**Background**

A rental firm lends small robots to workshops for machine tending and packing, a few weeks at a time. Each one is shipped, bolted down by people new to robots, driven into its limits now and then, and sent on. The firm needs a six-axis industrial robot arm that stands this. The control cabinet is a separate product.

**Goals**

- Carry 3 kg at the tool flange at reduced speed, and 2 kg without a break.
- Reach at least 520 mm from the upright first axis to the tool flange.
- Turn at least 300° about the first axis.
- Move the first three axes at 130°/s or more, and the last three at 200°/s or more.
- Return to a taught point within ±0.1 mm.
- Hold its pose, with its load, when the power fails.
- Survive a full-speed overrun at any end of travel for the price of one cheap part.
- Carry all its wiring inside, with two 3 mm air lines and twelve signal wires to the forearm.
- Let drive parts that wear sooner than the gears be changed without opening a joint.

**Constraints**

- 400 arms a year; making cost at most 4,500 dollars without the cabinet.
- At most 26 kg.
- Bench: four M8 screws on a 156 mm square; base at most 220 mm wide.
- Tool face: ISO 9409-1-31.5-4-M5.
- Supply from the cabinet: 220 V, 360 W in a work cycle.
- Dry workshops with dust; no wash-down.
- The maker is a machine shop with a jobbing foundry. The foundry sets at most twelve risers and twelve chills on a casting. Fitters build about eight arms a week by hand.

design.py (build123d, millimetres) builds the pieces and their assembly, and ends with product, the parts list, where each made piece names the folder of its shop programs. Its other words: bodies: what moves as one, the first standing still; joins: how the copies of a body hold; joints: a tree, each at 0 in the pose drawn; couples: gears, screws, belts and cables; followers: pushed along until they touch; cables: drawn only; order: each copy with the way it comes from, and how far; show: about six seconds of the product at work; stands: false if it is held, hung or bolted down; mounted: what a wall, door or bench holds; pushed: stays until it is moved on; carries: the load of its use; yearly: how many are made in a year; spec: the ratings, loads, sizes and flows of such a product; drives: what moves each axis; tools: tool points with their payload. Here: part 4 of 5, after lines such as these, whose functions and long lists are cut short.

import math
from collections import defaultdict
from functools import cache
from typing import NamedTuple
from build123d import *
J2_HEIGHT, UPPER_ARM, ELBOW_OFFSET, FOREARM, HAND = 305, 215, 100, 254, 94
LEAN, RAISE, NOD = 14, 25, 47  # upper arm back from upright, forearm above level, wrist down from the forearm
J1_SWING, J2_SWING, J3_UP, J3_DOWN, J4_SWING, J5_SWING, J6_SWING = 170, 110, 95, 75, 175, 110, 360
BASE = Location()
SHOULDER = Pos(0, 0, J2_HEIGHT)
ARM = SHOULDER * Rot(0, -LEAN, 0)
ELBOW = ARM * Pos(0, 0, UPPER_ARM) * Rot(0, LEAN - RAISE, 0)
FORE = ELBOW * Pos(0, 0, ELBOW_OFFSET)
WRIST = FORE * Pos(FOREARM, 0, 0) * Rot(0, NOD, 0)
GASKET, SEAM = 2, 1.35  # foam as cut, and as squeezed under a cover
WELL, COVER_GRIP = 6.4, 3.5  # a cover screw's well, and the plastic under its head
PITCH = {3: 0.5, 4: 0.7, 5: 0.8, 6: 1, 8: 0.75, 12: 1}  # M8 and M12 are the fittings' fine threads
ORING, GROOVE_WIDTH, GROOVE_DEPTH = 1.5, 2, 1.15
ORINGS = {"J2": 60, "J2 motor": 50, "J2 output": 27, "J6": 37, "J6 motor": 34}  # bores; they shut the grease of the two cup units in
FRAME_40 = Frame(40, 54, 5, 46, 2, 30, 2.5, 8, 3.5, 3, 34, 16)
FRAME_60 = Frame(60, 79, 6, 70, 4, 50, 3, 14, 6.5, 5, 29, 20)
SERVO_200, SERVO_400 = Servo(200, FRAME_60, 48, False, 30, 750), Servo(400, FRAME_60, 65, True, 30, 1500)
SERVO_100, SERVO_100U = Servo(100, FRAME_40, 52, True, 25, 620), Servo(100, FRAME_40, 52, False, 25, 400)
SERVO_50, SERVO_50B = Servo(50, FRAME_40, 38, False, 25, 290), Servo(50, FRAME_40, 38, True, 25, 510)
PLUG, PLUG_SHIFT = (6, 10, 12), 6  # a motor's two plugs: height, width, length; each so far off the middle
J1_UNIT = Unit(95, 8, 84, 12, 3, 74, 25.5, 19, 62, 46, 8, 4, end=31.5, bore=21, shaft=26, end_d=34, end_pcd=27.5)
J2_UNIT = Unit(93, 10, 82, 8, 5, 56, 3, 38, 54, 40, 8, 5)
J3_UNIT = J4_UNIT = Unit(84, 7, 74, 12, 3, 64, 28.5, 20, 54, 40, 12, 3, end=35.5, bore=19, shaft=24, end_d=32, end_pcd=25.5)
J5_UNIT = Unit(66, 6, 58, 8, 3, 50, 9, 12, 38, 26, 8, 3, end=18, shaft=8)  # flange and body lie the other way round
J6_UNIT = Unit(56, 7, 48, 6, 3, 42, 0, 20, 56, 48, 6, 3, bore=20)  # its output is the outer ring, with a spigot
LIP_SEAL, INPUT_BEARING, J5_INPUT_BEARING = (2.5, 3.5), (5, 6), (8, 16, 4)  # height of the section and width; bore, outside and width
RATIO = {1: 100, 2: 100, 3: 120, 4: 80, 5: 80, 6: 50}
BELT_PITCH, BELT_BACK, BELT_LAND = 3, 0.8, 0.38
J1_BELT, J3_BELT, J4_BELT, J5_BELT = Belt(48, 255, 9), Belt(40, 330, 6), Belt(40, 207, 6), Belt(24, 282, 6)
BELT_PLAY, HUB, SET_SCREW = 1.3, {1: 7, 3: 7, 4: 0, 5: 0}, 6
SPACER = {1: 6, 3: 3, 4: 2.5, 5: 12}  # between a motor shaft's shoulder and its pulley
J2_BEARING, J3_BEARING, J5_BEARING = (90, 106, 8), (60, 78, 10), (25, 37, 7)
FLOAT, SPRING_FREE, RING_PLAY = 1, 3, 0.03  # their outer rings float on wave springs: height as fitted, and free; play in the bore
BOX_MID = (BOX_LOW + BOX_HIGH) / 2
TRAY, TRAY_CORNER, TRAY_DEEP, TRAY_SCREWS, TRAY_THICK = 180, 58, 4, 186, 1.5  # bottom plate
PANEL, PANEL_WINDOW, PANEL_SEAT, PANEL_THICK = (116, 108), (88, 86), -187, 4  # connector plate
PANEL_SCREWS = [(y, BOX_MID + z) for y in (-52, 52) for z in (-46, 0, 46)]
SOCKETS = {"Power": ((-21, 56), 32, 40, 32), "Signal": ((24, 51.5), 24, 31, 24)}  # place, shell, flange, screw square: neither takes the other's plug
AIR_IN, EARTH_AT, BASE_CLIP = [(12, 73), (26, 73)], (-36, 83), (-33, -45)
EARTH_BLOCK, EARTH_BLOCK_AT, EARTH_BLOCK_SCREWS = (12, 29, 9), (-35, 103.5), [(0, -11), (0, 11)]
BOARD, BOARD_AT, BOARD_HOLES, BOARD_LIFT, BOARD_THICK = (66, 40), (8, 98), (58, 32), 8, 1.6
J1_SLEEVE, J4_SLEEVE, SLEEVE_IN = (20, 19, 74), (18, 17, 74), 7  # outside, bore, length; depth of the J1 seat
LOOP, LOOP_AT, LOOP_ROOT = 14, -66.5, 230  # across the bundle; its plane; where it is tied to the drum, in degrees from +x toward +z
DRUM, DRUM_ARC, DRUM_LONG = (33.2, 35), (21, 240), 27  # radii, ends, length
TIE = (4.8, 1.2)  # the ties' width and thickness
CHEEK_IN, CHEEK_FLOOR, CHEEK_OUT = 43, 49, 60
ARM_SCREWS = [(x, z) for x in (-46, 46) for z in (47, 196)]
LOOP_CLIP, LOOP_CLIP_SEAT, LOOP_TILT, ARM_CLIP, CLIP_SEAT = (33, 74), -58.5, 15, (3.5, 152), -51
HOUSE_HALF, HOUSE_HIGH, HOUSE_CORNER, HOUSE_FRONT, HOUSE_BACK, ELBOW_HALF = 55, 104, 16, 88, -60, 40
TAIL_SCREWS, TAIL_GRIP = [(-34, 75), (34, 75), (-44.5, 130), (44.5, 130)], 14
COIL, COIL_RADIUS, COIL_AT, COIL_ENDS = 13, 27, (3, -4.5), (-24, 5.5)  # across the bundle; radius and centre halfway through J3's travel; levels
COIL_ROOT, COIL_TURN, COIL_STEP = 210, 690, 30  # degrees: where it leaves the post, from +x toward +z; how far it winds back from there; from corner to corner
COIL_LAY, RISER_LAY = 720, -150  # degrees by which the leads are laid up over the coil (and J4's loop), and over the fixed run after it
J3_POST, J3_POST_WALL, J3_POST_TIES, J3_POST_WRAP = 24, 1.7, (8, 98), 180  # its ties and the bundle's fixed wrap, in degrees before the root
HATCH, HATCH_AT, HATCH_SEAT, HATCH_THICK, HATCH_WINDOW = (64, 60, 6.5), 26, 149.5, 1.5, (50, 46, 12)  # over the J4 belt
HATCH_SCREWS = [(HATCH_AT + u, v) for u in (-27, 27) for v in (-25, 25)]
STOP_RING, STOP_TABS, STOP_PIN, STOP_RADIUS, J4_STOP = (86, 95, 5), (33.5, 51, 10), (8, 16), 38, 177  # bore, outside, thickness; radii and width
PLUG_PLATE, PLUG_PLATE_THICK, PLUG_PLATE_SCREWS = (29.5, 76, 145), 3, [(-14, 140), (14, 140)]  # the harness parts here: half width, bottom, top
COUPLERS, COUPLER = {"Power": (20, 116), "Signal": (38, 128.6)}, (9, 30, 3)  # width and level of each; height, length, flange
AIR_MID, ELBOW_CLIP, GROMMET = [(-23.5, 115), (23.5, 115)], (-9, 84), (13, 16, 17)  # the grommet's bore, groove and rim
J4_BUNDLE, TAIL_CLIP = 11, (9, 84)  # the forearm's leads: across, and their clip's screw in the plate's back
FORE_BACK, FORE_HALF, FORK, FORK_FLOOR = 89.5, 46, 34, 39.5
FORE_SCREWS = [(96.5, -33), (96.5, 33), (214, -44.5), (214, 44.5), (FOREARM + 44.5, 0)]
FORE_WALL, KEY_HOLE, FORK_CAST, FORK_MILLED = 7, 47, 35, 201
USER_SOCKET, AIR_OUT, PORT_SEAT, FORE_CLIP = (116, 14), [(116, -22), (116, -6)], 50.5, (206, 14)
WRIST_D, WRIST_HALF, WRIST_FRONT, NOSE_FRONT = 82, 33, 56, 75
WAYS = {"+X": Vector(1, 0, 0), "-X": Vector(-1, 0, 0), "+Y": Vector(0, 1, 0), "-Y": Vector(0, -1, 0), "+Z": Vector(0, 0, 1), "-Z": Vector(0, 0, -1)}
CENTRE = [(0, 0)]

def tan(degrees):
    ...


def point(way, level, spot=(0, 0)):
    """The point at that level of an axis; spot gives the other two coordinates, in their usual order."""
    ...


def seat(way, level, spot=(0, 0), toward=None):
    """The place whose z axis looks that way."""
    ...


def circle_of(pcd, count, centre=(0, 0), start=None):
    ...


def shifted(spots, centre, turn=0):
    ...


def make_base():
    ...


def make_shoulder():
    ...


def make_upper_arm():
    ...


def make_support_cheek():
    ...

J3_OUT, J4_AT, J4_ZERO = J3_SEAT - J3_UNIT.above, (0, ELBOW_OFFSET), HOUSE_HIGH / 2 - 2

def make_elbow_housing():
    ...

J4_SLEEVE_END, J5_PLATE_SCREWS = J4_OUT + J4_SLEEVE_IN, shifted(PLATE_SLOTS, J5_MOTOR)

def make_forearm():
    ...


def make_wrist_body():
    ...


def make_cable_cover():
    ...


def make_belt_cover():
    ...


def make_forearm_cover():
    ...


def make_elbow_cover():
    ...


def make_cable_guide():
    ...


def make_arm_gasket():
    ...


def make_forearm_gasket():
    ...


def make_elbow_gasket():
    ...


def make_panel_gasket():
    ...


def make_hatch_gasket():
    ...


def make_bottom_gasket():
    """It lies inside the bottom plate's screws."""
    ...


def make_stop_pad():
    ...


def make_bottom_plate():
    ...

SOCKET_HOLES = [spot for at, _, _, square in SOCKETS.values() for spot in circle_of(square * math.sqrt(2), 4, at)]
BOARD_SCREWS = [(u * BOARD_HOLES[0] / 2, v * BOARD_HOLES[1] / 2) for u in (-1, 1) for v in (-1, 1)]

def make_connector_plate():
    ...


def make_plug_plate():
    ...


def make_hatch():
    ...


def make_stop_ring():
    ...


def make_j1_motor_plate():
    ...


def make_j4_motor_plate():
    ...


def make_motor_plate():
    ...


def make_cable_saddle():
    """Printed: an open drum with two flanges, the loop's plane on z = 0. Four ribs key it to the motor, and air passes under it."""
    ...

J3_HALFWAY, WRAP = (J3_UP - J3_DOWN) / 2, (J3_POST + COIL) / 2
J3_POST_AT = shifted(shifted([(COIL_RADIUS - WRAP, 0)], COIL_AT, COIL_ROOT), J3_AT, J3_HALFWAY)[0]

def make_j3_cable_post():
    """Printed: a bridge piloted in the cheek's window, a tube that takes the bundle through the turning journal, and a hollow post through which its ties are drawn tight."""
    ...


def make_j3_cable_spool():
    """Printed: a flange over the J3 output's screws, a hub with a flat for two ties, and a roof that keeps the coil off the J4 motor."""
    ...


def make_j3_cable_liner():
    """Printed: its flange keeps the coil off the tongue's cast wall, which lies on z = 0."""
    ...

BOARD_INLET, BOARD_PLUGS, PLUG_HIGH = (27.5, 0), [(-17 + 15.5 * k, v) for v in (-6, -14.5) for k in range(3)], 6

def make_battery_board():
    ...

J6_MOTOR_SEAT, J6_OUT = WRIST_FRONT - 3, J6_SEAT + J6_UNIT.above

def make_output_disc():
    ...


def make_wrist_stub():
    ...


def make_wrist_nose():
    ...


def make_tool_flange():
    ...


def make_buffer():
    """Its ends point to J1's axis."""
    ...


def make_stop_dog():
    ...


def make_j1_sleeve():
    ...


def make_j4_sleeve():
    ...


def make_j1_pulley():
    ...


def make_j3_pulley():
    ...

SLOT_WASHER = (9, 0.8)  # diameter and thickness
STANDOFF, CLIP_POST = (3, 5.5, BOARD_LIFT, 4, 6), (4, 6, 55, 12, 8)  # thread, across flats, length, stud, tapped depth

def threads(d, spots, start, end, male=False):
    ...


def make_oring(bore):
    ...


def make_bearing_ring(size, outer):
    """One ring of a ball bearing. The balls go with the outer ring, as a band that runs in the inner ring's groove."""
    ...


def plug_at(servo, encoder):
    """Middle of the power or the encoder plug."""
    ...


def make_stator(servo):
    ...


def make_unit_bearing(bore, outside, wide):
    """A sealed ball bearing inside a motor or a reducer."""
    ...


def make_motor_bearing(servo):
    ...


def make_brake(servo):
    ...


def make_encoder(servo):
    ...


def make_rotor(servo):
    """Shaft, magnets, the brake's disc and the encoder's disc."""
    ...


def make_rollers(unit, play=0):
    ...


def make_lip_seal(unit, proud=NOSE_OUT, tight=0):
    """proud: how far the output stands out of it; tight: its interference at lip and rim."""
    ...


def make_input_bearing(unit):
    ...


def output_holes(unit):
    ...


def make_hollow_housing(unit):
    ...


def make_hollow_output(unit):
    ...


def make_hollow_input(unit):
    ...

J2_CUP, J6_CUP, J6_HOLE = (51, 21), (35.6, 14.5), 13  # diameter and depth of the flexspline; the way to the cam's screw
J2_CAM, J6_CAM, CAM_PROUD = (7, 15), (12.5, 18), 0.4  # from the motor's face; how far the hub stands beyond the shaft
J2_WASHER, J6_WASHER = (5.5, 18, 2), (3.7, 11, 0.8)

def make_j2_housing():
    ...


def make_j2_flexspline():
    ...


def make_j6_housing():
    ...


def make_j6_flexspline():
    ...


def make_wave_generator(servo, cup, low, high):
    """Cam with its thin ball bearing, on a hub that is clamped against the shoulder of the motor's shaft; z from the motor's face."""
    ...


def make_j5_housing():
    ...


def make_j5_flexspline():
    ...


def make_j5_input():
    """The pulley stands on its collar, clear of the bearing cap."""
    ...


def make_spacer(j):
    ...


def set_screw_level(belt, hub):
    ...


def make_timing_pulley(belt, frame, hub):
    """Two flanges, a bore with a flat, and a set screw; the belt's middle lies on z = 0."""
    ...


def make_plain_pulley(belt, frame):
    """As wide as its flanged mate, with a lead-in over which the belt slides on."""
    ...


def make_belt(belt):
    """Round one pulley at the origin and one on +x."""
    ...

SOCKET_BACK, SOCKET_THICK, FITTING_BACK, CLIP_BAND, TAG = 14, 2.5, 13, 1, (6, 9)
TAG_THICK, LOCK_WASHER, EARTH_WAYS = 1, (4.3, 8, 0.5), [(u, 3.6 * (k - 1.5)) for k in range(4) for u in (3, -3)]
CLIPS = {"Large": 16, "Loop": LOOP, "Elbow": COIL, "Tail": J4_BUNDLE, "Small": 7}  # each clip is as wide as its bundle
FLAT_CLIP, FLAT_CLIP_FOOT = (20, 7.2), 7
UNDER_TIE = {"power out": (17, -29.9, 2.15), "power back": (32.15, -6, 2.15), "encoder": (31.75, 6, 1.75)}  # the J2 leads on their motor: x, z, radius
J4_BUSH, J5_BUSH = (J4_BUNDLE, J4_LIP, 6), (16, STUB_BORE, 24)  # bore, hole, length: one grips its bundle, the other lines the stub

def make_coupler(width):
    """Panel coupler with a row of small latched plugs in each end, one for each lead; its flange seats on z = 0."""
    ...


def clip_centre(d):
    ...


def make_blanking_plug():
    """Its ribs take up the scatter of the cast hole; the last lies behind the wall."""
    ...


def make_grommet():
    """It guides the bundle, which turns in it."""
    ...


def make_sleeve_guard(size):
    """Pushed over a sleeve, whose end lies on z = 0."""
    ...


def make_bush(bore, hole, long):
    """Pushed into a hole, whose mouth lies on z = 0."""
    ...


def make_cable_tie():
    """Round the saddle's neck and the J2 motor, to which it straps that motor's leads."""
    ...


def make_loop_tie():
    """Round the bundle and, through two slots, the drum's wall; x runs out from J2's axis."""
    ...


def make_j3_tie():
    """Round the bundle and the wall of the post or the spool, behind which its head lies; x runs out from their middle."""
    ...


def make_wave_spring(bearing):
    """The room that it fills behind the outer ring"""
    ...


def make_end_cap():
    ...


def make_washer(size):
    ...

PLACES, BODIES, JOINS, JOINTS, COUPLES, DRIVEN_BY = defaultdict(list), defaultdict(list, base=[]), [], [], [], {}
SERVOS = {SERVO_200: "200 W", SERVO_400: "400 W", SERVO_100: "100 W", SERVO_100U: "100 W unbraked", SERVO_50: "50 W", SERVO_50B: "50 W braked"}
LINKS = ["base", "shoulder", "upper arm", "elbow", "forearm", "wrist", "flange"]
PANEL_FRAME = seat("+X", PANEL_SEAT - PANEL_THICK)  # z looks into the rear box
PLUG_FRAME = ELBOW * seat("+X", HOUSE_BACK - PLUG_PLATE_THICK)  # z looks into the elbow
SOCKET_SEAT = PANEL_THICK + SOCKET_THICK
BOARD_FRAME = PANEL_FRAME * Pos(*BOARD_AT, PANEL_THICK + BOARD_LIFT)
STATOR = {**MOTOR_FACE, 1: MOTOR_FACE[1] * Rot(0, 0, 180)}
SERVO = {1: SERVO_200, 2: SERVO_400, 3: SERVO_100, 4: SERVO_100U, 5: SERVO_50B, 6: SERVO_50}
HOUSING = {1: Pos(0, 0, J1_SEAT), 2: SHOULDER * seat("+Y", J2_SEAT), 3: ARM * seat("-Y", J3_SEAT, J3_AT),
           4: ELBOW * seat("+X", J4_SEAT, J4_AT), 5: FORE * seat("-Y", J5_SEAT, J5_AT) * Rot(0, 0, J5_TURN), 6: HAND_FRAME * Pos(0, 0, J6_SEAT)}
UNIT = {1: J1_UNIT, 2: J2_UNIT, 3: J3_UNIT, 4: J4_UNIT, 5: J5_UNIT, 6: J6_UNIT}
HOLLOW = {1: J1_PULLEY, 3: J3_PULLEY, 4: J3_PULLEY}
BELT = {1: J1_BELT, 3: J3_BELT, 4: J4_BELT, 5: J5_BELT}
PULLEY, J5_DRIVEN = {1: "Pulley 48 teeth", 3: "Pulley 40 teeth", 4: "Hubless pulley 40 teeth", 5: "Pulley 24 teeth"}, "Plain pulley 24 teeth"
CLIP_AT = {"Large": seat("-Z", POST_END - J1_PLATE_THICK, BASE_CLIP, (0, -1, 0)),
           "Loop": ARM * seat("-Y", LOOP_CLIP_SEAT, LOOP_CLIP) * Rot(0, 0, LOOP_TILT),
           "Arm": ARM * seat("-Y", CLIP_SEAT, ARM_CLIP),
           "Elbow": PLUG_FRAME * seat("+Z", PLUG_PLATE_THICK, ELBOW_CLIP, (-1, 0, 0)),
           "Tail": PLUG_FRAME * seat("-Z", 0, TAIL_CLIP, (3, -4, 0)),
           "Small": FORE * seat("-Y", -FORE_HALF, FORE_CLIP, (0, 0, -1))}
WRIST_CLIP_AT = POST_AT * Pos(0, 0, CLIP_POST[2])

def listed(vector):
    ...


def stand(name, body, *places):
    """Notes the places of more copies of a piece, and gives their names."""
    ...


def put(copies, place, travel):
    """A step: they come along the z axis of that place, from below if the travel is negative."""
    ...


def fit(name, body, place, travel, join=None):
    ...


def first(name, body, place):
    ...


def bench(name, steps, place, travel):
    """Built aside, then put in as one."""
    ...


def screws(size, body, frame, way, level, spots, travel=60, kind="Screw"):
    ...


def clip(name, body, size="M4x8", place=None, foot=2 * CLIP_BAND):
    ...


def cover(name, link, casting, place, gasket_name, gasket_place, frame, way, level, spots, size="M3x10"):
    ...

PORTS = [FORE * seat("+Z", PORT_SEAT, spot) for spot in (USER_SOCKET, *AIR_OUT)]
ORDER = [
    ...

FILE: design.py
    screws("M3x8", "elbow", PLUG_FRAME, "-Z", 0, PLUG_PLATE_SCREWS),
    fit("Hatch gasket", "elbow", ELBOW * Pos(HATCH_AT, 0, HATCH_SEAT - SEAM), 30, ("Elbow housing-1", "glue")),
    fit("Hatch", "elbow", ELBOW * Pos(0, 0, HATCH_SEAT), 30),
    screws("M3x6", "elbow", ELBOW, "+Z", HATCH_SEAT + HATCH_THICK, HATCH_SCREWS, kind="Button screw"),
    *clip("Small", "forearm"),
    fit("User socket", "forearm", PORTS[0], 30),
    *[fit("Air union", "forearm", place, 30) for place in PORTS[1:]],
    fit("Panel gasket", "base", seat("-X", PANEL_SEAT + SEAM, (0, BOX_MID)), 30, ("Base-1", "glue")),
    *bench("connector plate", [
        first("Connector plate", "base", PANEL_FRAME),
        *[fit(f"{kind} socket", "base", PANEL_FRAME * seat("-Z", SOCKET_SEAT, spot), -40) for kind, (spot, *_) in SOCKETS.items()],
        screws("M3x6", "base", PANEL_FRAME, "+Z", SOCKET_SEAT, SOCKET_HOLES),
        *[fit("Air union", "base", PANEL_FRAME * seat("-Z", 0, spot), 30) for spot in AIR_IN],
        *[fit(name, "base", PANEL_FRAME * Pos(*EARTH_AT, PANEL_THICK + level), 30)
          for name, level in (("Toothed washer", 0), ("Earth tag", LOCK_WASHER[2]), ("Toothed washer", LOCK_WASHER[2] + TAG_THICK))],
        screws("M4x6", "base", PANEL_FRAME, "+Z", PANEL_THICK + TAG_THICK + 2 * LOCK_WASHER[2], [EARTH_AT]),
        fit("Earth block", "base", PANEL_FRAME * Pos(*EARTH_BLOCK_AT, PANEL_THICK), 30),
        screws("M3x6", "base", PANEL_FRAME, "+Z", PANEL_THICK + 2.5, shifted(EARTH_BLOCK_SCREWS, EARTH_BLOCK_AT)),
        put(stand("Standoff", "base", *[BOARD_FRAME * Pos(*spot, -BOARD_LIFT) for spot in BOARD_SCREWS]), BOARD_FRAME, 30),
        fit("Battery board", "base", BOARD_FRAME, 30),
        screws("M3x6", "base", BOARD_FRAME, "+Z", BOARD_THICK, BOARD_SCREWS)], PANEL_FRAME, -50),
    screws("M4x10", "base", BASE, "-X", PANEL_SEAT - PANEL_THICK, PANEL_SCREWS),
    fit("Bottom gasket", "base", seat("-Z", TRAY_DEEP + SEAM), 30, ("Base-1", "glue")),
    fit("Bottom plate", "base", Pos(0, 0, TRAY_DEEP - TRAY_THICK), -20),
    screws("M4x6", "base", BASE, "-Z", TRAY_DEEP - TRAY_THICK, circle_of(TRAY_SCREWS, 4), kind="Button screw"),
    *cover("Cable cover", "upper arm", "Support cheek-1", ARM, "Arm gasket", ARM * seat("-Y", -CHEEK_OUT), ARM, "-Y", -CHEEK_OUT - COVER_GRIP, ARM_SCREWS),
    *cover("Belt cover", "upper arm", "Upper arm-1", ARM, "Arm gasket", ARM * seat("-Y", CHEEK_OUT + GASKET), ARM, "+Y", CHEEK_OUT + COVER_GRIP, ARM_SCREWS),
    *cover("Elbow cover", "elbow", "Elbow housing-1", ELBOW, "Elbow gasket", ELBOW * seat("+X", HOUSE_BACK - GASKET), ELBOW, "-X", HOUSE_BACK - TAIL_GRIP, TAIL_SCREWS, "M3x20"),
    *[step for side in (FORE, FORE * Rot(180, 0, 0)) for step in
      cover("Forearm cover", "forearm", "Forearm-1", side, "Forearm gasket", side * seat("-Y", FORE_HALF + GASKET), side, "+Y", FORE_HALF + COVER_GRIP, FORE_SCREWS)],
]
COUPLES += [{"follows": f"J{j} motor", "drive": f"J{j} input", "belt": f"J{j} belt-1",
             "between": [name for side in ("motor", "input") for name in BODIES[f"J{j} {side}"] if "pulley" in name.lower()]} for j in BELT]
JOINS += [["J2 bearing inner ring-1", "Shoulder-1", "press"], ["J3 bearing inner ring-1", "Elbow housing-1", "press"],
          ["Cable tie-1", "Brake 400 W-1", "tie"], ["Cable tie-1", "Cable saddle-1", "tie"], ["Loop tie-1", "Cable saddle-1", "tie"],
          ["J3 cable liner-1", "Elbow housing-1", "glue"], *[[f"J3 tie-{k}", f"J3 cable {piece}-1", "tie"] for k, piece in enumerate(("spool", "spool", "post", "post"), 1)]]


# ================================================================ harness
class Bend(NamedTuple):
    """A corner of a cable's way. In the trunk, `wide` is the way in which the bundle is spread flat there, if it isn't round; `lay` is how far its leads are laid up since the last corner."""
    body: str
    at: Vector
    radius: float
    wide: Vector = None
    lay: float = 0


def bends(body, frame, *corners):
    place = Plane(frame).from_local_coords
    return [Bend(body, place(c[:3]), c[3], *[place(wide) - frame.position for wide in c[4:]]) for c in corners]


def clip_at(name, frame):
    return (frame.inverse() * CLIP_AT[name] * Pos(clip_centre(CLIPS[name]))).position


# The leads have no jackets: each is a twisted group of fine-stranded ETFE cores (150 C), free to slide in the bundle, which wears a braid where it moves.
#   power: three phases and earth, 0.5 mm2, 600 V, 1.45 across; with a brake, two more of 0.2 mm2
#   encoder: a screened data pair, and 5 V, 0 V and the cell's core of 0.2 mm2; user: twelve of 0.14 mm2; air: PFA tube
# They fill 47% of the J1 sleeve and 29% of the J4 sleeve, so that a motor's plug passes beside them.
POWER, BRAKED, ENCODER, USER, AIR, EARTH_CORE, BUNDLE = 3.5, 4.3, 3.5, 3.5, 3, 1.45, 3.9  # across; from lead to lead where they lie flat
LEADS = {"air 1": AIR, "J6 power": POWER, "user": USER, "J5 encoder": ENCODER, "air 2": AIR, "J6 encoder": ENCODER, "J5 power": BRAKED,
         "J4 power": POWER, "J4 encoder": ENCODER, "J3 power": BRAKED, "J3 encoder": ENCODER, "J2 power": BRAKED, "J2 encoder": ENCODER}


def packed(count, across):
    """The places of the first leads in a round bundle, the thick ones in the middle."""
    thick, thin = ([name for name in list(LEADS)[:count] if (LEADS[name] == BRAKED) == inside] for inside in (True, False))
    middle = BRAKED / math.sin(math.pi / len(thick)) if len(thick) > 1 else 0
    return dict(zip(thick + thin, circle_of(middle, len(thick), start=0) + circle_of(across - POWER - 0.2, len(thin), start=0)))


def laid_flat(places):
    """The same leads, pressed into two rows."""
    order = sorted(places, key=lambda name: places[name][1])
    rows = [sorted(row, key=places.get) for row in (order[:len(order) // 2], order[len(order) // 2:])]
    return {name: ((k - (len(row) - 1) / 2) * BUNDLE, side * 0.42 * BUNDLE) for side, row in zip((-1, 1), rows) for k, name in enumerate(row)}


def on_drum(turn, run, radius):
    """A corner of the loop, so far along the drum's tangent at that angle."""
    (x, z), = shifted([(WOUND, -run)], (0, 0), turn)
    return x, LOOP_AT, z, radius

def on_post(turn, run, radius):
    """A corner of the fixed wrap, so many degrees before the coil's root and so far along the tangent there."""
    return *point("+Y", COIL_ENDS[0], *shifted([(WRAP, -run)], J3_POST_AT, COIL_ROOT + J3_HALFWAY + turn)), radius


def on_coil(turn, run, radius):
    """A corner of the coil, so many degrees after its root and so far along the tangent there. It rises evenly to the spool."""
    (low, high), share = COIL_ENDS, min(turn / (COIL_TURN - COIL_STEP), 1)
    return *point("+Y", low + share * (high - low), *shifted([(COIL_RADIUS, -run)], COIL_AT, COIL_ROOT - turn)), radius


def on_bight(turn, run, radius):
    """A corner of the bight in the column, so many degrees after its start and so far along the tangent there. It sinks evenly from the clip."""
    (x, y), = shifted([(run, -BIGHT_RADIUS)], BIGHT_AT, turn)
    return x, y, BASE_LOOP.Z + (BIGHT_LOW - BASE_LOOP.Z) * turn / BIGHT_TURN, radius


def laid_up(corners, degrees):
    """Over these corners the leads wind round one another like a rope's strands."""
    return [corner._replace(lay=degrees / len(corners)) for corner in corners]


BASE_LOOP, ELBOW_LOOP, FORE_LOOP = clip_at("Large", BASE), clip_at("Elbow", ELBOW), clip_at("Small", FORE)
WOUND, UNDER_GUIDE = DRUM[1] + LOOP / 2, (ARM_CLIP[0] + FLAT_CLIP_FOOT + FLAT_CLIP[0] / 2, -CHEEK_FLOOR - FLAT_CLIP[1] / 2)
BIGHT_AT, BIGHT_RADIUS, BIGHT_LOW = (12, 0), -BASE_LOOP.Y, 25  # J1's slack, round the front of the column: its centre, radius and lowest level
BIGHT_TURN, BIGHT_STEP, BIGHT_LAY = 135, 15, 360  # degrees: its arc, each corner, and how far the leads are laid up over it
J5_SPIRAL = (34, 30)  # J5's slack, flat under the near forearm cover: its outer and inner radius
# From the clip, round the column and up to the ties on the J2 motor, the bundle twists with J1. It is clipped on its mark, untwisted, with J1 at zero.
TO_NECK = [  # a bight in the rear box lets the connector plate come out 70 mm
    *bends("base", BASE, (-157, -44, 112, 17), (-122, -44, 112, 17), (-122, -44, 30, 22), (-76, -42, 30, 22), (-76, -42, BASE_LOOP.Z, 20), (-44, BASE_LOOP.Y, BASE_LOOP.Z, 22)),
    *laid_up(bends("base", BASE, *[on_bight(turn, BIGHT_RADIUS * tan(BIGHT_STEP / 2), BIGHT_RADIUS) for turn in range(0, BIGHT_TURN, BIGHT_STEP)]), BIGHT_LAY),
    *bends("base", BASE, on_bight(BIGHT_TURN, 42, 25), (0, 0, BIGHT_LOW, 30)),
    *bends("shoulder", SHOULDER, (0, 0, -92, 30), (0, -9, -68, 30))]
# From tie to clip the loop is 280 long and bends in one plane. Its radius is 29 or more from 90 forward to 60 back, and 20 at the limits, 9 cores' diameters at its inside.
# The tighter bends before the tie and after the clip don't move.
TO_WEB = [
    *bends("shoulder", SHOULDER, (0, -12, -34, 18, (1, 0, 0)), (2, -68, -36, 15, (1, 0, 0)), on_drum(LOOP_ROOT, -7, 15), *[on_drum(LOOP_ROOT - turn, WOUND * tan(15), WOUND) for turn in (0, 30)]),
    *bends("upper arm", ARM, (-27.5, LOOP_AT, 44, 50), (-39.5, LOOP_AT, 142, 33)),
    *bends("upper arm", CLIP_AT["Loop"] * Pos(clip_centre(LOOP)), (0, 67, 0, 33), (0, -23, 0, 16)),
    *bends("upper arm", ARM, (11.5, -64, 55, 16), (18, -53.5, 93, 25, (1, 0, 0)), (19, -53.5, 112, 25, (1, 0, 0)))]
COILED = [on_coil(turn, COIL_RADIUS * tan(COIL_STEP / 2), COIL_RADIUS) for turn in range(0, COIL_TURN, COIL_STEP)]
# Only the coil moves with J3, and it bends instead of twisting. Its leads are laid up by whole turns on the bench, so that none is pulled through the ties.
# It is free from the post's ties to the spool's; each of its halves is listed with the nearer link
TO_ELBOW = [  # under the guide, through the post's tube and round the post; the coil; from the spool up the tongue's back wall
    *bends("upper arm", ARM, (*UNDER_GUIDE, 143, 25, (1, 0, 0)), (*UNDER_GUIDE, 160, 15, (1, 0, 0)), (UNDER_GUIDE[0] - 1, -64.5, 173, 15, (1, 0, 0)), (2, -65, UPPER_ARM + 11, 15, (1, 0, 0))),
    *bends("upper arm", ARM, on_post(J3_POST_WRAP, -16, 15), *[on_post(turn, WRAP * tan(COIL_STEP / 2), WRAP) for turn in range(J3_POST_WRAP, 0, -COIL_STEP)]),
    *laid_up(bends("upper arm", ELBOW, *COILED[:len(COILED) // 2]) + bends("elbow", ELBOW, *COILED[len(COILED) // 2:]), COIL_LAY),
    *laid_up(bends("elbow", ELBOW, on_coil(COIL_TURN, 38, 25), (-43.5, COIL_ENDS[1], 14, 17), (-38, -27.5, 42, 17), (-38, -27.5, 60, 18)), RISER_LAY),
    *bends("elbow", ELBOW, (ELBOW_LOOP.X, ELBOW_LOOP.Y, 73, 17), (ELBOW_LOOP.X, ELBOW_LOOP.Y, 112, 14))]
TO_PLATE = bends("elbow", ELBOW, (-8, -34, 86, 0))
RUNS = [(TO_NECK, packed(13, CLIPS["Large"])), (TO_WEB, packed(11, LOOP)), (TO_ELBOW, packed(9, CLIPS["Elbow"])), (TO_PLATE, packed(7, J4_BUNDLE))]
TRUNK = [(bend, places) for run, places in RUNS for bend in run]
LAY = 75  # the bundle starts so turned that the J3 leads come to lie over their window
# From the tail's clip to the bush in the forearm the bundle twists with J4: once round the inside of the elbow's cover, and loosely through the grommet.
# Its braid is greased, and it is clipped on its mark, untwisted, with J4 at zero.
ROUND_TAIL = [
    *bends("elbow", ELBOW, (-92, 22, 93, 13)),
    *bends("elbow", CLIP_AT["Tail"] * Pos(clip_centre(J4_BUNDLE)), (0, -20, 0, 15), (0, 13, 0, 25)),
    *laid_up(bends("elbow", ELBOW, *[(*spot, 35) for spot in (
        (-70, -19, 73), (-69, -40, 97), (-71, -39, 123), (-81, -20, 140), (-91, 7, 140), (-107, 27, 134), (-125, 40, 119),
        (-137, 38, 98), (-136, 20, 78), (-123, -3, 69), (-99, -11, 79), (-80, *J4_AT))]), COIL_LAY),
    *bends("elbow", ELBOW, (-50, *J4_AT, 30), (-20, 0, ELBOW_OFFSET + 6, 60), (15, *J4_AT, 30)),
    *bends("forearm", FORE, (J4_SLEEVE_END + 12, 0, 0, 0))]
TAIL_LAY = -30  # it starts so turned that each lead leaves the bush on its own side


def along_bundle(name, bundle, count, lay):
    """The first corners of one cable in a bundle. Its place in the section is carried round each bend."""
    way = [(b.at - a.at).normalized() for (a, _), (b, _) in zip(bundle, bundle[1:])]
    mirror = lambda w, a, b: w - (a + b) * (2 * w.dot(a + b) / (a + b).dot(a + b))
    u, was_flat, corners = way[0].cross(Vector(0, 0, 1)).normalized(), False, []
    for (bend, places), a, b in zip(bundle[:count], way[:1] + way, way + way[-1:]):
        lay += bend.lay
        if bend.wide:
            wide = (bend.wide - a * a.dot(bend.wide)).normalized() * math.copysign(1, u.dot(bend.wide))
            lay += 0 if was_flat else math.degrees(math.atan2(u.dot(a.cross(wide)), u.dot(wide)))
            u = wide
        places, was_flat = dict(zip(places, shifted(places.values(), (0, 0), lay))), bool(bend.wide)
        across, up = (laid_flat(places) if bend.wide else places)[name]
        off = u * across + a.cross(u) * up
        inward = (b - a * a.dot(b)).normalized() if a.get_angle(b) > 1 else Vector()
        corners.append(Bend(bend.body, bend.at + off - a * (off.dot(a + b) / a.dot(a + b)), max(bend.radius - off.dot(inward), 3.2 * LEADS[name])))
        u = mirror(u, a, b)
    return corners


def along_trunk(name, runs):
    return along_bundle(name, TRUNK, sum(len(run) for run, _ in RUNS[:runs]), LAY)


def cable(name, d, corners):
    """Straight runs, and an arc at each corner. Where it crosses a joint it is free from the middle of one arc to the next."""
    way = [(b.at - a.at).normalized() for a, b in zip(corners, corners[1:])]
    points = [(corners[0].body, corners[0].at, way[0])]
    runs = [0, *(bend.radius * tan(a.get_angle(b) / 2) for bend, a, b in zip(corners[1:], way, way[1:])), 0]
    shares = [min((b.at - a.at).length / (p + q or 1), 1) for a, b, p, q in zip(corners, corners[1:], runs, runs[1:])]  # two arcs share a short run
    for before, bend, after, a, b, *share in zip(corners, corners[1:], corners[2:], way, way[1:], shares, shares[1:]):
        half, radius = math.radians(a.get_angle(b)) / 2, bend.radius * min(share)
        run, middle = radius * math.tan(half), bend.at + (b - a).normalized() * radius * (1 / math.cos(half) - 1)
        free = [other.body != bend.body and (other.at - bend.at).length < 70 for other in (before, after)]
        arc = [(bend.at - a * run, a)] * (not free[0]) + [(middle, (a + b).normalized())] * (half > 0.3 or any(free)) + [(bend.at + b * run, b)] * (not free[1])
        points += [(bend.body, at, heading) for at, heading in arc if (at - points[-1][1]).dot(heading) > 1.5]
    points = [p for p in points if (p[1] - corners[-1].at).length > 1.5] + [(corners[-1].body, corners[-1].at, way[-1])]
    return {"d": d, "finish": JACKETS[next(kind for kind in JACKETS if kind in name)], "through": [[body, [round(c, 2) for c in at], listed(heading)] for body, at, heading in points]}


def into_plug(j, encoder, side, lead_in):
    """The last two corners of a motor's lead: it comes to that side of the plug, in the motor's frame."""
    way = WAYS[side]
    face = plug_at(SERVO[j], encoder) + Vector(*(w * size / 2 for w, size in zip(way, PLUG)))
    return bends(LINKS[j - 1], STATOR[j], (*(face + way * lead_in), 14 if SERVO[j].braked and not encoder else 11.5), (*face, 0))


def along_motor(lead, *levels):
    """Corners of a J2 lead that lies on its motor, under the tie."""
    x, z, _ = UNDER_TIE[lead]
    return bends("shoulder", SHOULDER, *[(x, y, z, 14) for y in levels])


def from_panel(spot, level, lead_out=20, radius=14):
    return bends("base", PANEL_FRAME, (*spot, level, 0), (*spot, level + lead_out, radius))


def to_wrist(encoder):
    """Under the J5 motor, round a coil of slack and through the clip; free for J5 in a spiral about its axis and in the lined stub; then through the wrist's clip to the plug."""
    side = 1.7 if encoder else -1.7
    coil = [(186, -43.5, -24, 11.5), (186, -43.5, -5, 11.5), (212, -44.5, -5, 11.5), (212, -48, -35, 13), (181, -52, -35, 13)]
    outer, inner = (radius + side for radius in J5_SPIRAL)
    free = [(-16 - side, -54, outer, 25), (outer, -54, outer, inner), (outer, -55, -outer, inner), (-inner, -58, -outer, inner),
            (-inner, -58, inner, 15 + side), (side, -58, inner, 15 + side), (side, -57, 0, 13)]
    return [*bends("forearm", FORE, (130, -12 + side, -31, 16), (162, -42 + side, -33, 14), *[(x, y + side - 1.7, z, r) for x, y, z, r in coil],
                   (181, FORE_LOOP.Y, FORE_LOOP.Z + side, 14), (218 - side, FORE_LOOP.Y, FORE_LOOP.Z + side, 14), *[(FOREARM + x, y, z, r) for x, y, z, r in free]),
            *bends("wrist", WRIST, (-4, -22, side, 14)), *bends("wrist", WRIST_CLIP_AT * Pos(clip_centre(CLIPS["Small"])), (0, -15, -side, 11.5), (0, 14, -side, 11.5)),
            *into_plug(6, encoder, "-Z", 12 if encoder else 29)]


def to_port(spot):
    return bends("forearm", FORE, (*spot, 24, 12), (*spot, PORT_SEAT - FITTING_BACK, 0))


JACKETS = {"power": "black rubber", "encoder": "grey rubber", "user": "grey rubber", "air": "clear plastic", "earth": "green and yellow rubber"}
POWER_AT, SIGNAL_AT = (spot for spot, *_ in SOCKETS.values())
POWER_PINS, ON_SOCKET, ON_BOARD = circle_of(20, 8, POWER_AT), SOCKET_SEAT + SOCKET_BACK, PANEL_THICK + BOARD_LIFT + BOARD_THICK + PLUG_HIGH
STARTS = {
    **{f"J{j} power": from_panel(POWER_PINS[j - 1], ON_SOCKET) for j in SERVO},
    **{f"J{j} encoder": from_panel(spot, ON_BOARD, 16) for j, spot in zip((6, 5, 4, 3, 2, 1), shifted(BOARD_PLUGS, BOARD_AT))},
    "user": from_panel((SIGNAL_AT[0] - 5, SIGNAL_AT[1]), ON_SOCKET),
    **{f"air {k + 1}": from_panel(spot, FITTING_BACK) for k, spot in enumerate(AIR_IN)}}
BRANCHES = {  # how many runs of the trunk a lead follows, and its way from there
    "J2 power": (1, [*along_motor("power out", -12, -112), *along_motor("power back", -112, -74), into_plug(2, False, "-Z", 0)[1]]),
    "J2 encoder": (1, [*bends("shoulder", SHOULDER, (36, -8, -26, 25)), *along_motor("encoder", -12, -85), into_plug(2, True, "+Z", 0)[1]]),
    "J3 power": (2, into_plug(3, False, "-Z", 59)),
    "J3 encoder": (2, into_plug(3, True, "-Z", 12)),
    "J4 power": (3, [*bends("elbow", ELBOW, (-24, -30, 100, 11.5)), *into_plug(4, False, "+Y", 19)]),
    "J4 encoder": (3, [*bends("elbow", ELBOW, (-21, -27, 100, 11.5)), *into_plug(4, True, "+Y", 18)])}
FOREARM_LEADS = {  # where each is parted at the plug plate, and its way after the J4 sleeve
    "J6 power": ((-5, COUPLERS["Power"][1]), to_wrist(False)),
    "J6 encoder": ((0, COUPLERS["Signal"][1]), to_wrist(True)),
    "J5 power": ((5, COUPLERS["Power"][1]), [*bends("forearm", FORE, (130, 2, -28, 16)), *into_plug(5, False, "+Y", 17)]),
    "J5 encoder": ((-13, COUPLERS["Signal"][1]), [*bends("forearm", FORE, (130, -6, -27, 16)), *into_plug(5, True, "+Y", 27)]),
    "user": ((13, COUPLERS["Signal"][1]), to_port(USER_SOCKET)),
    **{f"air {k + 1}": (AIR_MID[k], to_port(spot)) for k, spot in enumerate(AIR_OUT)}}


def to_plug_plate(name):
    """From the clip, forward and back into its coupler."""
    (y, z), end, bend = FOREARM_LEADS[name][0], FITTING_BACK if "air" in name else COUPLER[1] / 2, 3.2 * LEADS[name]
    return along_trunk(name, 4) + bends("elbow", PLUG_FRAME, (y, z, 55, bend), (y, z, end, 0))


def from_plug_plate(name):
    """From its coupler into the bundle in the elbow's tail, and on from the bush in the forearm."""
    (spot, tail), start = FOREARM_LEADS[name], -9 if "air" in name else -COUPLER[1] / 2
    bundle = [(bend, RUNS[-1][1]) for bend in ROUND_TAIL]
    return bends("elbow", PLUG_FRAME, (*spot, start, 0), (*spot, -32, 3.2 * LEADS[name])) + along_bundle(name, bundle, len(bundle), TAIL_LAY) + tail


def to_earth_block(way):
    return from_panel(shifted(EARTH_WAYS, EARTH_BLOCK_AT)[way], PANEL_THICK + EARTH_BLOCK[2] - 1, 24, 9)


TO_MOTORS = {
    "J1 power": STARTS["J1 power"] + bends("base", BASE, (-146, 40, 116, 16), (-117, 48, 63, 16)) + into_plug(1, False, "+X", 25),
    "J1 encoder": STARTS["J1 encoder"] + bends("base", BASE, (-150, 50, 26, 12), (-114, 48, 26, 12)) + into_plug(1, True, "+X", 22),
    **{name: STARTS[name] + along_trunk(name, runs) + tail for name, (runs, tail) in BRANCHES.items()},
    **{name: STARTS[name] + to_plug_plate(name) for name in FOREARM_LEADS}}
CABLES = [
    *[cable(name, LEADS.get(name, POWER), way) for name, way in TO_MOTORS.items()],
    *[cable(name, LEADS[name], from_plug_plate(name)) for name in FOREARM_LEADS],
    cable("encoder trunk", 5, from_panel((SIGNAL_AT[0] + 4, SIGNAL_AT[1]), ON_SOCKET, 24, 16) + from_panel(shifted([BOARD_INLET], BOARD_AT)[0], ON_BOARD, 25, 16)[::-1]),
    cable("earth", 2.5, from_panel(POWER_PINS[6], ON_SOCKET, 14, 12) + from_panel((EARTH_AT[0] + TAG[0], EARTH_AT[1]), PANEL_THICK + LOCK_WASHER[2] + TAG[1], 21, 12)[::-1]),
    cable("earth feed", 2.5, from_panel(POWER_PINS[7], ON_SOCKET, 14, 12) + to_earth_block(0)[::-1]),
    *[cable("earth core", EARTH_CORE, to_earth_block(j) + TO_MOTORS[f"J{j} power"][3:]) for j in SERVO],  # each runs on inside its motor's lead
    *[cable("earth core", EARTH_CORE, from_plug_plate(name)) for name in FOREARM_LEADS if "power" in name],
]


# ================================================================ what is made and what is bought
# Screws are class 12.9, with a locking patch; the bright ones are A2. Covers are drawn down to their collars with 0.12 N m.
# Gaskets keep dust out; J1's gap is unsealed, so the arm is not for wash-down
WHITE, BLUE, FOAM = "#f4f4f2 paint", "#2c4aa8 paint", "light grey foam"
CAST, BAR, SHEET = "aluminium A356", "aluminium 6061-T6", "steel DC01"
SAME = {"J4 pulley": "J3 pulley"}  # one shape, one program
MADE = {
    "Base": (CAST, BLUE),
    **dict.fromkeys(("Shoulder", "Upper arm", "Support cheek", "Elbow housing", "Forearm", "Wrist body"), (CAST, WHITE)),
    "Wrist nose": (BAR, WHITE),
    **dict.fromkeys(("Cable cover", "Belt cover", "Elbow cover", "Forearm cover"), ("ABS", "#f4f4f2 plastic")),
    **dict.fromkeys(("Arm gasket", "Elbow gasket", "Forearm gasket", "Panel gasket", "Hatch gasket", "Bottom gasket"), ("foam", FOAM)),
    **dict.fromkeys(("Stop pad", "Buffer"), ("rubber NBR", "#b8b8b4 rubber")),
    **dict.fromkeys(("Bottom plate", "Connector plate", "Plug plate", "J1 motor plate", "J4 motor plate", "Motor plate"), (SHEET, "zinc steel")),
    **dict.fromkeys(("Output disc", "J1 pulley", "J3 pulley", "J4 pulley"), (BAR, "aluminium")),
    **dict.fromkeys(("J1 sleeve", "J4 sleeve"), ("stainless steel 304", "stainless steel")),
    **dict.fromkeys(("Wrist stub", "Tool flange", "Stop dog"), ("steel C45", "blackened steel")),
    "Stop ring": ("structural steel S355", "zinc steel"),
    "Hatch": (SHEET, WHITE),
    **dict.fromkeys(("Cable saddle", "J3 cable post", "J3 cable spool", "J3 cable liner"), ("PA12", "white plastic")),
    "Cable guide": ("PA6", "white plastic"),
    "Battery board": ("FR4", "green plastic"),
}


def bought(name, finish, material, grams=None, **more):
    return {"bought": name, "finish": finish, "material": material, **({"grams": round(grams, 1)} if grams else {}), **more}


def servo_pieces(servo):
    tag, frame, brake = SERVOS[servo], servo.frame, 0.3 * servo.grams * servo.braked
    name = f"AC servo motor {servo.watts} W 220 V 3000 rpm (5000 at most), {frame.square} square, shaft seal, 17-bit absolute encoder" + ", 24 V brake" * servo.braked
    rest = servo.grams - brake
    return {f"Stator {tag}": bought(name, "black paint", "aluminium", 0.63 * rest),
            f"Motor bearing {tag}": bought(name, "chrome", "bearing steel"),
            f"Rotor {tag}": bought(name, "steel", "steel", 0.26 * rest, threads=threads(frame.end_thread, CENTRE, servo.shaft, servo.shaft - 10)),
            f"Encoder {tag}": bought(name, "black plastic", "PBT-GF30", 0.08 * rest),
            **({f"Brake {tag}": bought(name, "dark grey paint", "steel", brake)} if servo.braked else {})}


def reducer_pieces(j, kind, grams, deep):
    """grams: housing, output, input; deep: the output's tapped holes."""
    unit, name = UNIT[j], f"strain wave reducer, {kind}, {RATIO[j]} to 1, {22 if j == 4 else TORQUE[j][0]} N m, crossed roller output bearing"
    taps = (threads(unit.screw, circle_of(unit.pcd, unit.screws, start=15), 0, 6.2) if j == 6 else [], threads(unit.out_screw, output_holes(unit), unit.above, unit.above - deep),
            threads(3, circle_of(unit.end_pcd, 6), -unit.end, 5.5 - unit.end) if j in HOLLOW else [])
    pieces = {f"J{j} {part}": bought(name, "steel", "steel", mass, threads=tapped)
              for part, mass, tapped in zip(("circular spline", "flexspline", "wave generator"), grams, taps)}
    inside = {"crossed rollers": ("chrome", "bearing steel"), "input bearing": ("chrome", "bearing steel"), "lip seal": ("black rubber", "rubber NBR")}
    return {**pieces, **{f"J{j} {part}": bought(name, *look) for part, look in inside.items() if f"J{j} {part}" in PLACES and (j, part) != (6, "lip seal")}}


def pulley_piece(j, flanges):
    belt, frame, hub = BELT[j], SERVO[j].frame, HUB[j]
    mouth, level = frame.shaft / 2 + 6 if hub else belt.radius - BELT_LAND, set_screw_level(belt, hub)
    return bought(f"timing pulley HTD 3M, {belt.teeth} teeth, {belt.width} mm belt, {flanges}, D-bore {frame.shaft}", "aluminium", "aluminium",
                  threads=[{"male": False, "d": 3, "pitch": PITCH[3], "from": [mouth, 0, level], "to": [frame.flat, 0, level]}])


def standoff_piece(size, finish, material):
    d, across, long, stud, tapped = size
    return bought(f"male-female hexagon standoff M{d} x {long} + {stud}, {across} across flats", finish, material,
                  threads=threads(d, CENTRE, 0, -stud, True) + threads(d, CENTRE, long, long - tapped))


def screw_piece(name):
    kind, size = name.rsplit(" ", 1)
    return {"bought": f"{'ISO7380' if kind == 'Button screw' else 'ISO4762'} {size}", "finish": "stainless steel" if kind == "Bright screw" else "blackened steel"}


TORQUE = {1: (40, 82), 2: (52, 107), 3: (24, 54), 4: (7.8, 23), 5: (5.4, 19), 6: (3.7, 12)}  # rated and peak, N m: the reducers' limits, but on J4 the load chart's; flat units bear less than full cups
SPEED = {1: 176, 2: 176, 3: 148, 4: 237, 5: 237, 6: 400}
BOUGHT = {
    **{name: piece for servo in SERVOS for name, piece in servo_pieces(servo).items()},
    **reducer_pieces(1, "hollow unit 20", (870, 276, 120), 7),
    **reducer_pieces(2, "high-torque cup unit 20", (590, 260, 100), 11.5),
    **reducer_pieces(3, "hollow unit 17", (620, 200, 120), 7),
    **reducer_pieces(4, "hollow unit 17", (620, 200, 120), 7),
    **reducer_pieces(5, "flat unit 14, 17.5 thick, with output spigot, bearing cap and collared input shaft", (195, 75, 45), 6.5),
    **reducer_pieces(6, "flat cup unit 14", (85, 130, 35), 6.5),
    **{f"J{j} belt": bought(f"timing belt HTD 3M, {belt.width} wide, endless, {belt.length} long", "black rubber", "rubber CR") for j, belt in BELT.items()},
    **{name: pulley_piece(j, "two flanges") for j, name in PULLEY.items()},
    J5_DRIVEN: pulley_piece(5, "no flanges"),
    **{f"J{j} bearing {ring} ring": bought("sealed thin section ball bearing {} x {} x {}, C3 play".format(*size), "steel", "steel")
       for j, size in ((2, J2_BEARING), (3, J3_BEARING)) for ring in ("inner", "outer")},
    **{f"J5 bearing {ring} ring": {"bought": "BEARING 6805"} for ring in ("inner", "outer")},
    **{f"J{j} wave spring": bought(f"wave spring washer for a bearing of {size[1]}, free height {SPRING_FREE}, {newtons} N at {FLOAT}", "dark steel", "spring steel")
       for j, size, newtons in ((2, J2_BEARING, 150), (3, J3_BEARING, 120), (5, J5_BEARING, 50))},
    **{f"{seal} O-ring": {"bought": f"ORING {bore}x{ORING}"} for seal, bore in ORINGS.items()},
    **{f"J{j} sleeve guard": bought(f"push-on rubber end guard for tube {size[0]}", "black rubber", "rubber NBR") for j, size in ((1, J1_SLEEVE), (4, J4_SLEEVE))},
    **{f"J{j} spacer": bought(f"shaft spacer {SERVO[j].frame.shaft} x {SERVO[j].frame.shaft + 4} x {long}", "steel", "steel") for j, long in SPACER.items()},
    "J4 cable bush": bought("split push-in strain relief bush, bore {}, hole {}, {} long".format(*J4_BUSH), "black rubber", "rubber NBR"),
    "J5 cable bush": bought("push-in sleeve grommet, bore {}, hole {}, {} long".format(*J5_BUSH), "black rubber", "rubber NBR"),
    "J6 lip seal": bought(f"thin rotary lip seal {J6_UNIT.out} x {J6_UNIT.out + 2 * LIP_SEAL[0]:g} x {LIP_SEAL[1]}", "black rubber", "rubber NBR"),
    "Grommet": bought("split nylon snap grommet, smooth bore {}, hole {}".format(*GROMMET), "black plastic", "PA6"),
    **{name: bought(f"cable tie {TIE[0]} x {long}, heat stabilised, 105 C", "black plastic", "PA6") for name, long in (("Cable tie", 300), ("Loop tie", 120), ("J3 tie", 200))},
    "Power coupler": bought("screened panel coupler, die-cast shell, 2 ways with keyed, latched plugs of 6 poles, 600 V 5 A", "nickel", "zinc", 14),
    "Signal coupler": bought("screened panel coupler, die-cast shell, 3 ways with keyed, latched plugs of 12 poles, 60 V 3 A", "nickel", "zinc", 26),
    "End cap": bought(f"rubber end cap seal {J6_HOLE} x 4", "black rubber", "rubber NBR"),
    "Blanking plug": bought(f"ribbed rubber blanking plug {KEY_HOLE}", "light grey rubber", "rubber EPDM"),
    "J2 cam washer": bought("washer DIN 440 5.5 x 18 x 2", "zinc steel", "steel"),
    "J6 cam washer": bought("large washer ISO7093 M3.5, 11 x 0.8", "zinc steel", "steel"),
    "Slot screw M4x12": bought("socket cap screw M4 x 12 with captive washer, class 12.9", "blackened steel", "steel", threads=threads(4, CENTRE, 0, SLOT_WASHER[1] - 12, True)),
    "Dowel": bought("grooved pin {} x {}, ISO 8740".format(*STOP_PIN), "steel", "steel"),
    "Set screw": {"bought": f"ISO4026 M3x{SET_SCREW}"},
    "Standoff": standoff_piece(STANDOFF, "brass", "brass"),
    "Clip post": standoff_piece(CLIP_POST, "zinc steel", "steel"),
    "Power socket": bought("round flange socket, shell 32, rear mounting, 24 pins and 2 leading earth pins, 250 V 10 A, keyed", "nickel", "zinc", 55),
    "Signal socket": bought("round flange socket, shell 24, rear mounting, 26 female contacts, 60 V 3 A, keyed", "nickel", "zinc", 32),
    "User socket": bought("M12 panel socket, 12 pins, 30 V 1.5 A, keyed", "nickel", "brass", 12, threads=threads(12, CENTRE, 0, -FITTING_BACK, True)),
    "Air union": bought("push-in bulkhead union M8, 3 mm tube, 10 bar", "nickel", "brass", 6, threads=threads(8, CENTRE, 0, -FITTING_BACK, True)),
    "Toothed washer": bought("toothed lock washer DIN 6797 A 4.3", "zinc steel", "spring steel"),
    "Earth tag": bought("angled ring terminal 1.5 mm2, M4", "tin", "copper"),
    "Earth block": bought("earth distribution block, 8 push-in ways 1.5 mm2, bare foot", "brass", "brass"),
    **{f"{size} clip": bought(f"plastic-coated P-clip {d} mm, band 9 wide, M4", "zinc steel", "steel") for size, d in CLIPS.items()},
    "Arm clip": bought("plastic-coated half saddle clip for a flat bundle {} x {}, band 9 wide, M4".format(*FLAT_CLIP), "zinc steel", "steel"),
    **{name: screw_piece(name) for name in PLACES if name.rsplit(" ", 1)[0] in ("Screw", "Cover screw", "Bright screw", "Button screw")},
}
J3_ANGLE = LEAN - RAISE
AXES = {1: (BASE, (-J1_SWING, J1_SWING)), 2: (SHOULDER * seat("+Y", 0), (LEAN - J2_SWING, LEAN + J2_SWING)), 3: (ELBOW * seat("+Y", 0), (-J3_UP - J3_ANGLE, J3_DOWN - J3_ANGLE)),
        4: (HOUSING[4], (-J4_SWING, J4_SWING)), 5: (WRIST * seat("+Y", 0), (-J5_SWING - NOD, J5_SWING - NOD)), 6: (HOUSING[6], (-J6_SWING, J6_SWING))}


def copies(name, piece):
    return [place * piece for place in PLACES[name]]


if __name__ == "__main__":
    assembly = Compound(children=[
        *copies("Base", make_base()),  # Base
        *copies("Shoulder", make_shoulder()),  # Shoulder
        *copies("Upper arm", make_upper_arm()),  # Upper arm
        *copies("Support cheek", make_support_cheek()),  # Support cheek
        *copies("Elbow housing", make_elbow_housing()),  # Elbow housing
        *copies("Forearm", make_forearm()),  # Forearm
        *copies("Wrist body", make_wrist_body()),  # Wrist body
        *copies("Wrist nose", make_wrist_nose()),  # Wrist nose
        *copies("Cable cover", make_cable_cover()),  # Cable cover
        *copies("Belt cover", make_belt_cover()),  # Belt cover
        *copies("Elbow cover", make_elbow_cover()),  # Elbow cover
        *copies("Forearm cover", make_forearm_cover()),  # Forearm cover
        *copies("Arm gasket", make_arm_gasket()),  # Arm gasket
        *copies("Elbow gasket", make_elbow_gasket()),  # Elbow gasket
        *copies("Forearm gasket", make_forearm_gasket()),  # Forearm gasket
        *copies("Panel gasket", make_panel_gasket()),  # Panel gasket
        *copies("Hatch gasket", make_hatch_gasket()),  # Hatch gasket
        *copies("Bottom gasket", make_bottom_gasket()),  # Bottom gasket
        *copies("Stop pad", make_stop_pad()),  # Stop pad
        *copies("Buffer", make_buffer()),  # Buffer
        *copies("Stop dog", make_stop_dog()),  # Stop dog
        *copies("Bottom plate", make_bottom_plate()),  # Bottom plate
        *copies("Connector plate", make_connector_plate()),  # Connector plate
        *copies("Plug plate", make_plug_plate()),  # Plug plate
        *copies("Hatch", make_hatch()),  # Hatch
        *copies("Stop ring", make_stop_ring()),  # Stop ring
        *copies("Cable saddle", make_cable_saddle()),  # Cable saddle
        *copies("Cable guide", make_cable_guide()),  # Cable guide
        *copies("J3 cable post", make_j3_cable_post()),  # J3 cable post
        *copies("J3 cable spool", make_j3_cable_spool()),  # J3 cable spool
        *copies("J3 cable liner", make_j3_cable_liner()),  # J3 cable liner
        *copies("J1 motor plate", make_j1_motor_plate()),  # J1 motor plate
        *copies("J4 motor plate", make_j4_motor_plate()),  # J4 motor plate

        *copies("Motor plate", make_motor_plate()),  # Motor plate
        *copies("Output disc", make_output_disc()),  # Output disc
        *copies("J1 pulley", make_j1_pulley()),  # J1 pulley
        *copies("J3 pulley", make_j3_pulley()),  # J3 pulley
        *copies("J4 pulley", make_j3_pulley()),  # J4 pulley
        *copies("J1 sleeve", make_j1_sleeve()),  # J1 sleeve
        *copies("J4 sleeve", make_j4_sleeve()),  # J4 sleeve
        *copies("Wrist stub", make_wrist_stub()),  # Wrist stub
        *copies("Tool flange", make_tool_flange()),  # Tool flange
        *copies("Battery board", make_battery_board()),  # Battery board
        *copies("Stator 200 W", make_stator(SERVO_200)),  # Stator 200 W
        *copies("Rotor 200 W", make_rotor(SERVO_200)),  # Rotor 200 W
        *copies("Encoder 200 W", make_encoder(SERVO_200)),  # Encoder 200 W
        *copies("Motor bearing 200 W", make_motor_bearing(SERVO_200)),  # Motor bearing 200 W
        *copies("Stator 400 W", make_stator(SERVO_400)),  # Stator 400 W
        *copies("Rotor 400 W", make_rotor(SERVO_400)),  # Rotor 400 W
        *copies("Brake 400 W", make_brake(SERVO_400)),  # Brake 400 W
        *copies("Encoder 400 W", make_encoder(SERVO_400)),  # Encoder 400 W
        *copies("Motor bearing 400 W", make_motor_bearing(SERVO_400)),  # Motor bearing 400 W
        *copies("Stator 100 W", make_stator(SERVO_100)),  # Stator 100 W
        *copies("Rotor 100 W", make_rotor(SERVO_100)),  # Rotor 100 W
        *copies("Brake 100 W", make_brake(SERVO_100)),  # Brake 100 W
        *copies("Encoder 100 W", make_encoder(SERVO_100)),  # Encoder 100 W
        *copies("Motor bearing 100 W", make_motor_bearing(SERVO_100)),  # Motor bearing 100 W
        *copies("Stator 100 W unbraked", make_stator(SERVO_100U)),  # Stator 100 W unbraked
        *copies("Rotor 100 W unbraked", make_rotor(SERVO_100U)),  # Rotor 100 W unbraked
        *copies("Encoder 100 W unbraked", make_encoder(SERVO_100U)),  # Encoder 100 W unbraked
        *copies("Motor bearing 100 W unbraked", make_motor_bearing(SERVO_100U)),  # Motor bearing 100 W unbraked
        *copies("Stator 50 W", make_stator(SERVO_50)),  # Stator 50 W
        *copies("Rotor 50 W", make_rotor(SERVO_50)),  # Rotor 50 W
        *copies("Encoder 50 W", make_encoder(SERVO_50)),  # Encoder 50 W
        *copies("Motor bearing 50 W", make_motor_bearing(SERVO_50)),  # Motor bearing 50 W
        *copies("Stator 50 W braked", make_stator(SERVO_50B)),  # Stator 50 W braked
        *copies("Rotor 50 W braked", make_rotor(SERVO_50B)),  # Rotor 50 W braked
        *copies("Brake 50 W braked", make_brake(SERVO_50B)),  # Brake 50 W braked
        *copies("Encoder 50 W braked", make_encoder(SERVO_50B)),  # Encoder 50 W braked
        *copies("Motor bearing 50 W braked", make_motor_bearing(SERVO_50B)),  # Motor bearing 50 W braked
        *copies("J1 circular spline", make_hollow_housing(J1_UNIT)),  # J1 circular spline
        *copies("J1 flexspline", make_hollow_output(J1_UNIT)),  # J1 flexspline
        *copies("J1 wave generator", make_hollow_input(J1_UNIT)),  # J1 wave generator
        *copies("J1 crossed rollers", make_rollers(J1_UNIT)),  # J1 crossed rollers
        *copies("J1 lip seal", make_lip_seal(J1_UNIT)),  # J1 lip seal
        *copies("J1 input bearing", make_input_bearing(J1_UNIT)),  # J1 input bearing
        *copies("J2 circular spline", make_j2_housing()),  # J2 circular spline
        *copies("J2 flexspline", make_j2_flexspline()),  # J2 flexspline
        *copies("J2 wave generator", make_wave_generator(SERVO[2], J2_CUP[0], *J2_CAM)),  # J2 wave generator
        *copies("J2 crossed rollers", make_rollers(J2_UNIT)),  # J2 crossed rollers
        *copies("J2 lip seal", make_lip_seal(J2_UNIT)),  # J2 lip seal
        *copies("J3 circular spline", make_hollow_housing(J3_UNIT)),  # J3 circular spline
        *copies("J3 flexspline", make_hollow_output(J3_UNIT)),  # J3 flexspline
        *copies("J3 wave generator", make_hollow_input(J3_UNIT)),  # J3 wave generator
        *copies("J3 crossed rollers", make_rollers(J3_UNIT)),  # J3 crossed rollers
        *copies("J3 lip seal", make_lip_seal(J3_UNIT)),  # J3 lip seal
        *copies("J3 input bearing", make_input_bearing(J3_UNIT)),  # J3 input bearing
        *copies("J4 circular spline", make_hollow_housing(J4_UNIT)),  # J4 circular spline
        *copies("J4 flexspline", make_hollow_output(J4_UNIT)),  # J4 flexspline
        *copies("J4 wave generator", make_hollow_input(J4_UNIT)),  # J4 wave generator
        *copies("J4 crossed rollers", make_rollers(J4_UNIT)),  # J4 crossed rollers
        *copies("J4 lip seal", make_lip_seal(J4_UNIT)),  # J4 lip seal
        *copies("J4 input bearing", make_input_bearing(J4_UNIT)),  # J4 input bearing
        *copies("J5 circular spline", make_j5_housing()),  # J5 circular spline
        *copies("J5 flexspline", make_j5_flexspline()),  # J5 flexspline
        *copies("J5 wave generator", make_j5_input()),  # J5 wave generator
        *copies("J5 crossed rollers", make_rollers(J5_UNIT)),  # J5 crossed rollers
        *copies("J5 lip seal", make_lip_seal(J5_UNIT)),  # J5 lip seal
        *copies("J5 input bearing", make_unit_bearing(*J5_INPUT_BEARING)),  # J5 input bearing
        *copies("J6 circular spline", make_j6_housing()),  # J6 circular spline
        *copies("J6 flexspline", make_j6_flexspline()),  # J6 flexspline
        *copies("J6 wave generator", make_wave_generator(SERVO[6], J6_CUP[0], *J6_CAM)),  # J6 wave generator
        *copies("J6 crossed rollers", make_rollers(J6_UNIT)),  # J6 crossed rollers
        *copies("J6 lip seal", make_lip_seal(J6_UNIT, J6_OUT - NOSE_FRONT, 0.1)),  # J6 lip seal
        *copies("J1 belt", make_belt(J1_BELT)),  # J1 belt
        *copies("Pulley 48 teeth", make_timing_pulley(J1_BELT, FRAME_60, HUB[1])),  # Pulley 48 teeth
        *copies("J3 belt", make_belt(J3_BELT)),  # J3 belt
        *copies("Pulley 40 teeth", make_timing_pulley(J3_BELT, FRAME_40, HUB[3])),  # Pulley 40 teeth
        *copies("J4 belt", make_belt(J4_BELT)),  # J4 belt
        *copies("Hubless pulley 40 teeth", make_timing_pulley(J4_BELT, FRAME_40, HUB[4])),  # Hubless pulley 40 teeth
        *copies("J5 belt", make_belt(J5_BELT)),  # J5 belt
        *copies("Pulley 24 teeth", make_timing_pulley(J5_BELT, FRAME_40, HUB[5])),  # Pulley 24 teeth
        *copies("Plain pulley 24 teeth", make_plain_pulley(J5_BELT, FRAME_40)),  # Plain pulley 24 teeth
        *copies("J1 spacer", make_spacer(1)),  # J1 spacer
        *copies("J3 spacer", make_spacer(3)),  # J3 spacer
        *copies("J4 spacer", make_spacer(4)),  # J4 spacer
        *copies("J5 spacer", make_spacer(5)),  # J5 spacer
        *copies("J2 bearing inner ring", make_bearing_ring(J2_BEARING, outer=False)),  # J2 bearing inner ring
        *copies("J2 bearing outer ring", make_bearing_ring(J2_BEARING, outer=True)),  # J2 bearing outer ring
        *copies("J3 bearing inner ring", make_bearing_ring(J3_BEARING, outer=False)),  # J3 bearing inner ring
        *copies("J3 bearing outer ring", make_bearing_ring(J3_BEARING, outer=True)),  # J3 bearing outer ring
        *copies("J5 bearing inner ring", make_bearing_ring(J5_BEARING, outer=False)),  # J5 bearing inner ring
        *copies("J5 bearing outer ring", make_bearing_ring(J5_BEARING, outer=True)),  # J5 bearing outer ring
        *copies("J2 O-ring", make_oring(ORINGS["J2"])),  # J2 O-ring
        *copies("J2 motor O-ring", make_oring(ORINGS["J2 motor"])),  # J2 motor O-ring
        *copies("J2 output O-ring", make_oring(ORINGS["J2 output"])),  # J2 output O-ring
        *copies("J6 O-ring", make_oring(ORINGS["J6"])),  # J6 O-ring
        *copies("J6 motor O-ring", make_oring(ORINGS["J6 motor"])),  # J6 motor O-ring
        *copies("J2 wave spring", make_wave_spring(J2_BEARING)),  # J2 wave spring
        *copies("J3 wave spring", make_wave_spring(J3_BEARING)),  # J3 wave spring
        *copies("J5 wave spring", make_wave_spring(J5_BEARING)),  # J5 wave spring
        *copies("J1 sleeve guard", make_sleeve_guard(J1_SLEEVE)),  # J1 sleeve guard
        *copies("J4 sleeve guard", make_sleeve_guard(J4_SLEEVE)),  # J4 sleeve guard
        *copies("J4 cable bush", make_bush(*J4_BUSH)),  # J4 cable bush
        *copies("J5 cable bush", make_bush(*J5_BUSH)),  # J5 cable bush
        *copies("Power coupler", make_coupler(COUPLERS["Power"][0])),  # Power coupler
        *copies("Signal coupler", make_coupler(COUPLERS["Signal"][0])),  # Signal coupler
        *copies("Grommet", make_grommet()),  # Grommet
        *copies("Cable tie", make_cable_tie()),  # Cable tie
        *copies("Loop tie", make_loop_tie()),  # Loop tie
        *copies("J3 tie", make_j3_tie()),  # J3 tie
        *copies("End cap", make_end_cap()),  # End cap
        *copies("Blanking plug", make_blanking_plug()),  # Blanking plug
        *copies("J2 cam washer", make_washer(J2_WASHER)),  # J2 cam washer
        *copies("J6 cam washer", make_washer(J6_WASHER)),  # J6 cam washer
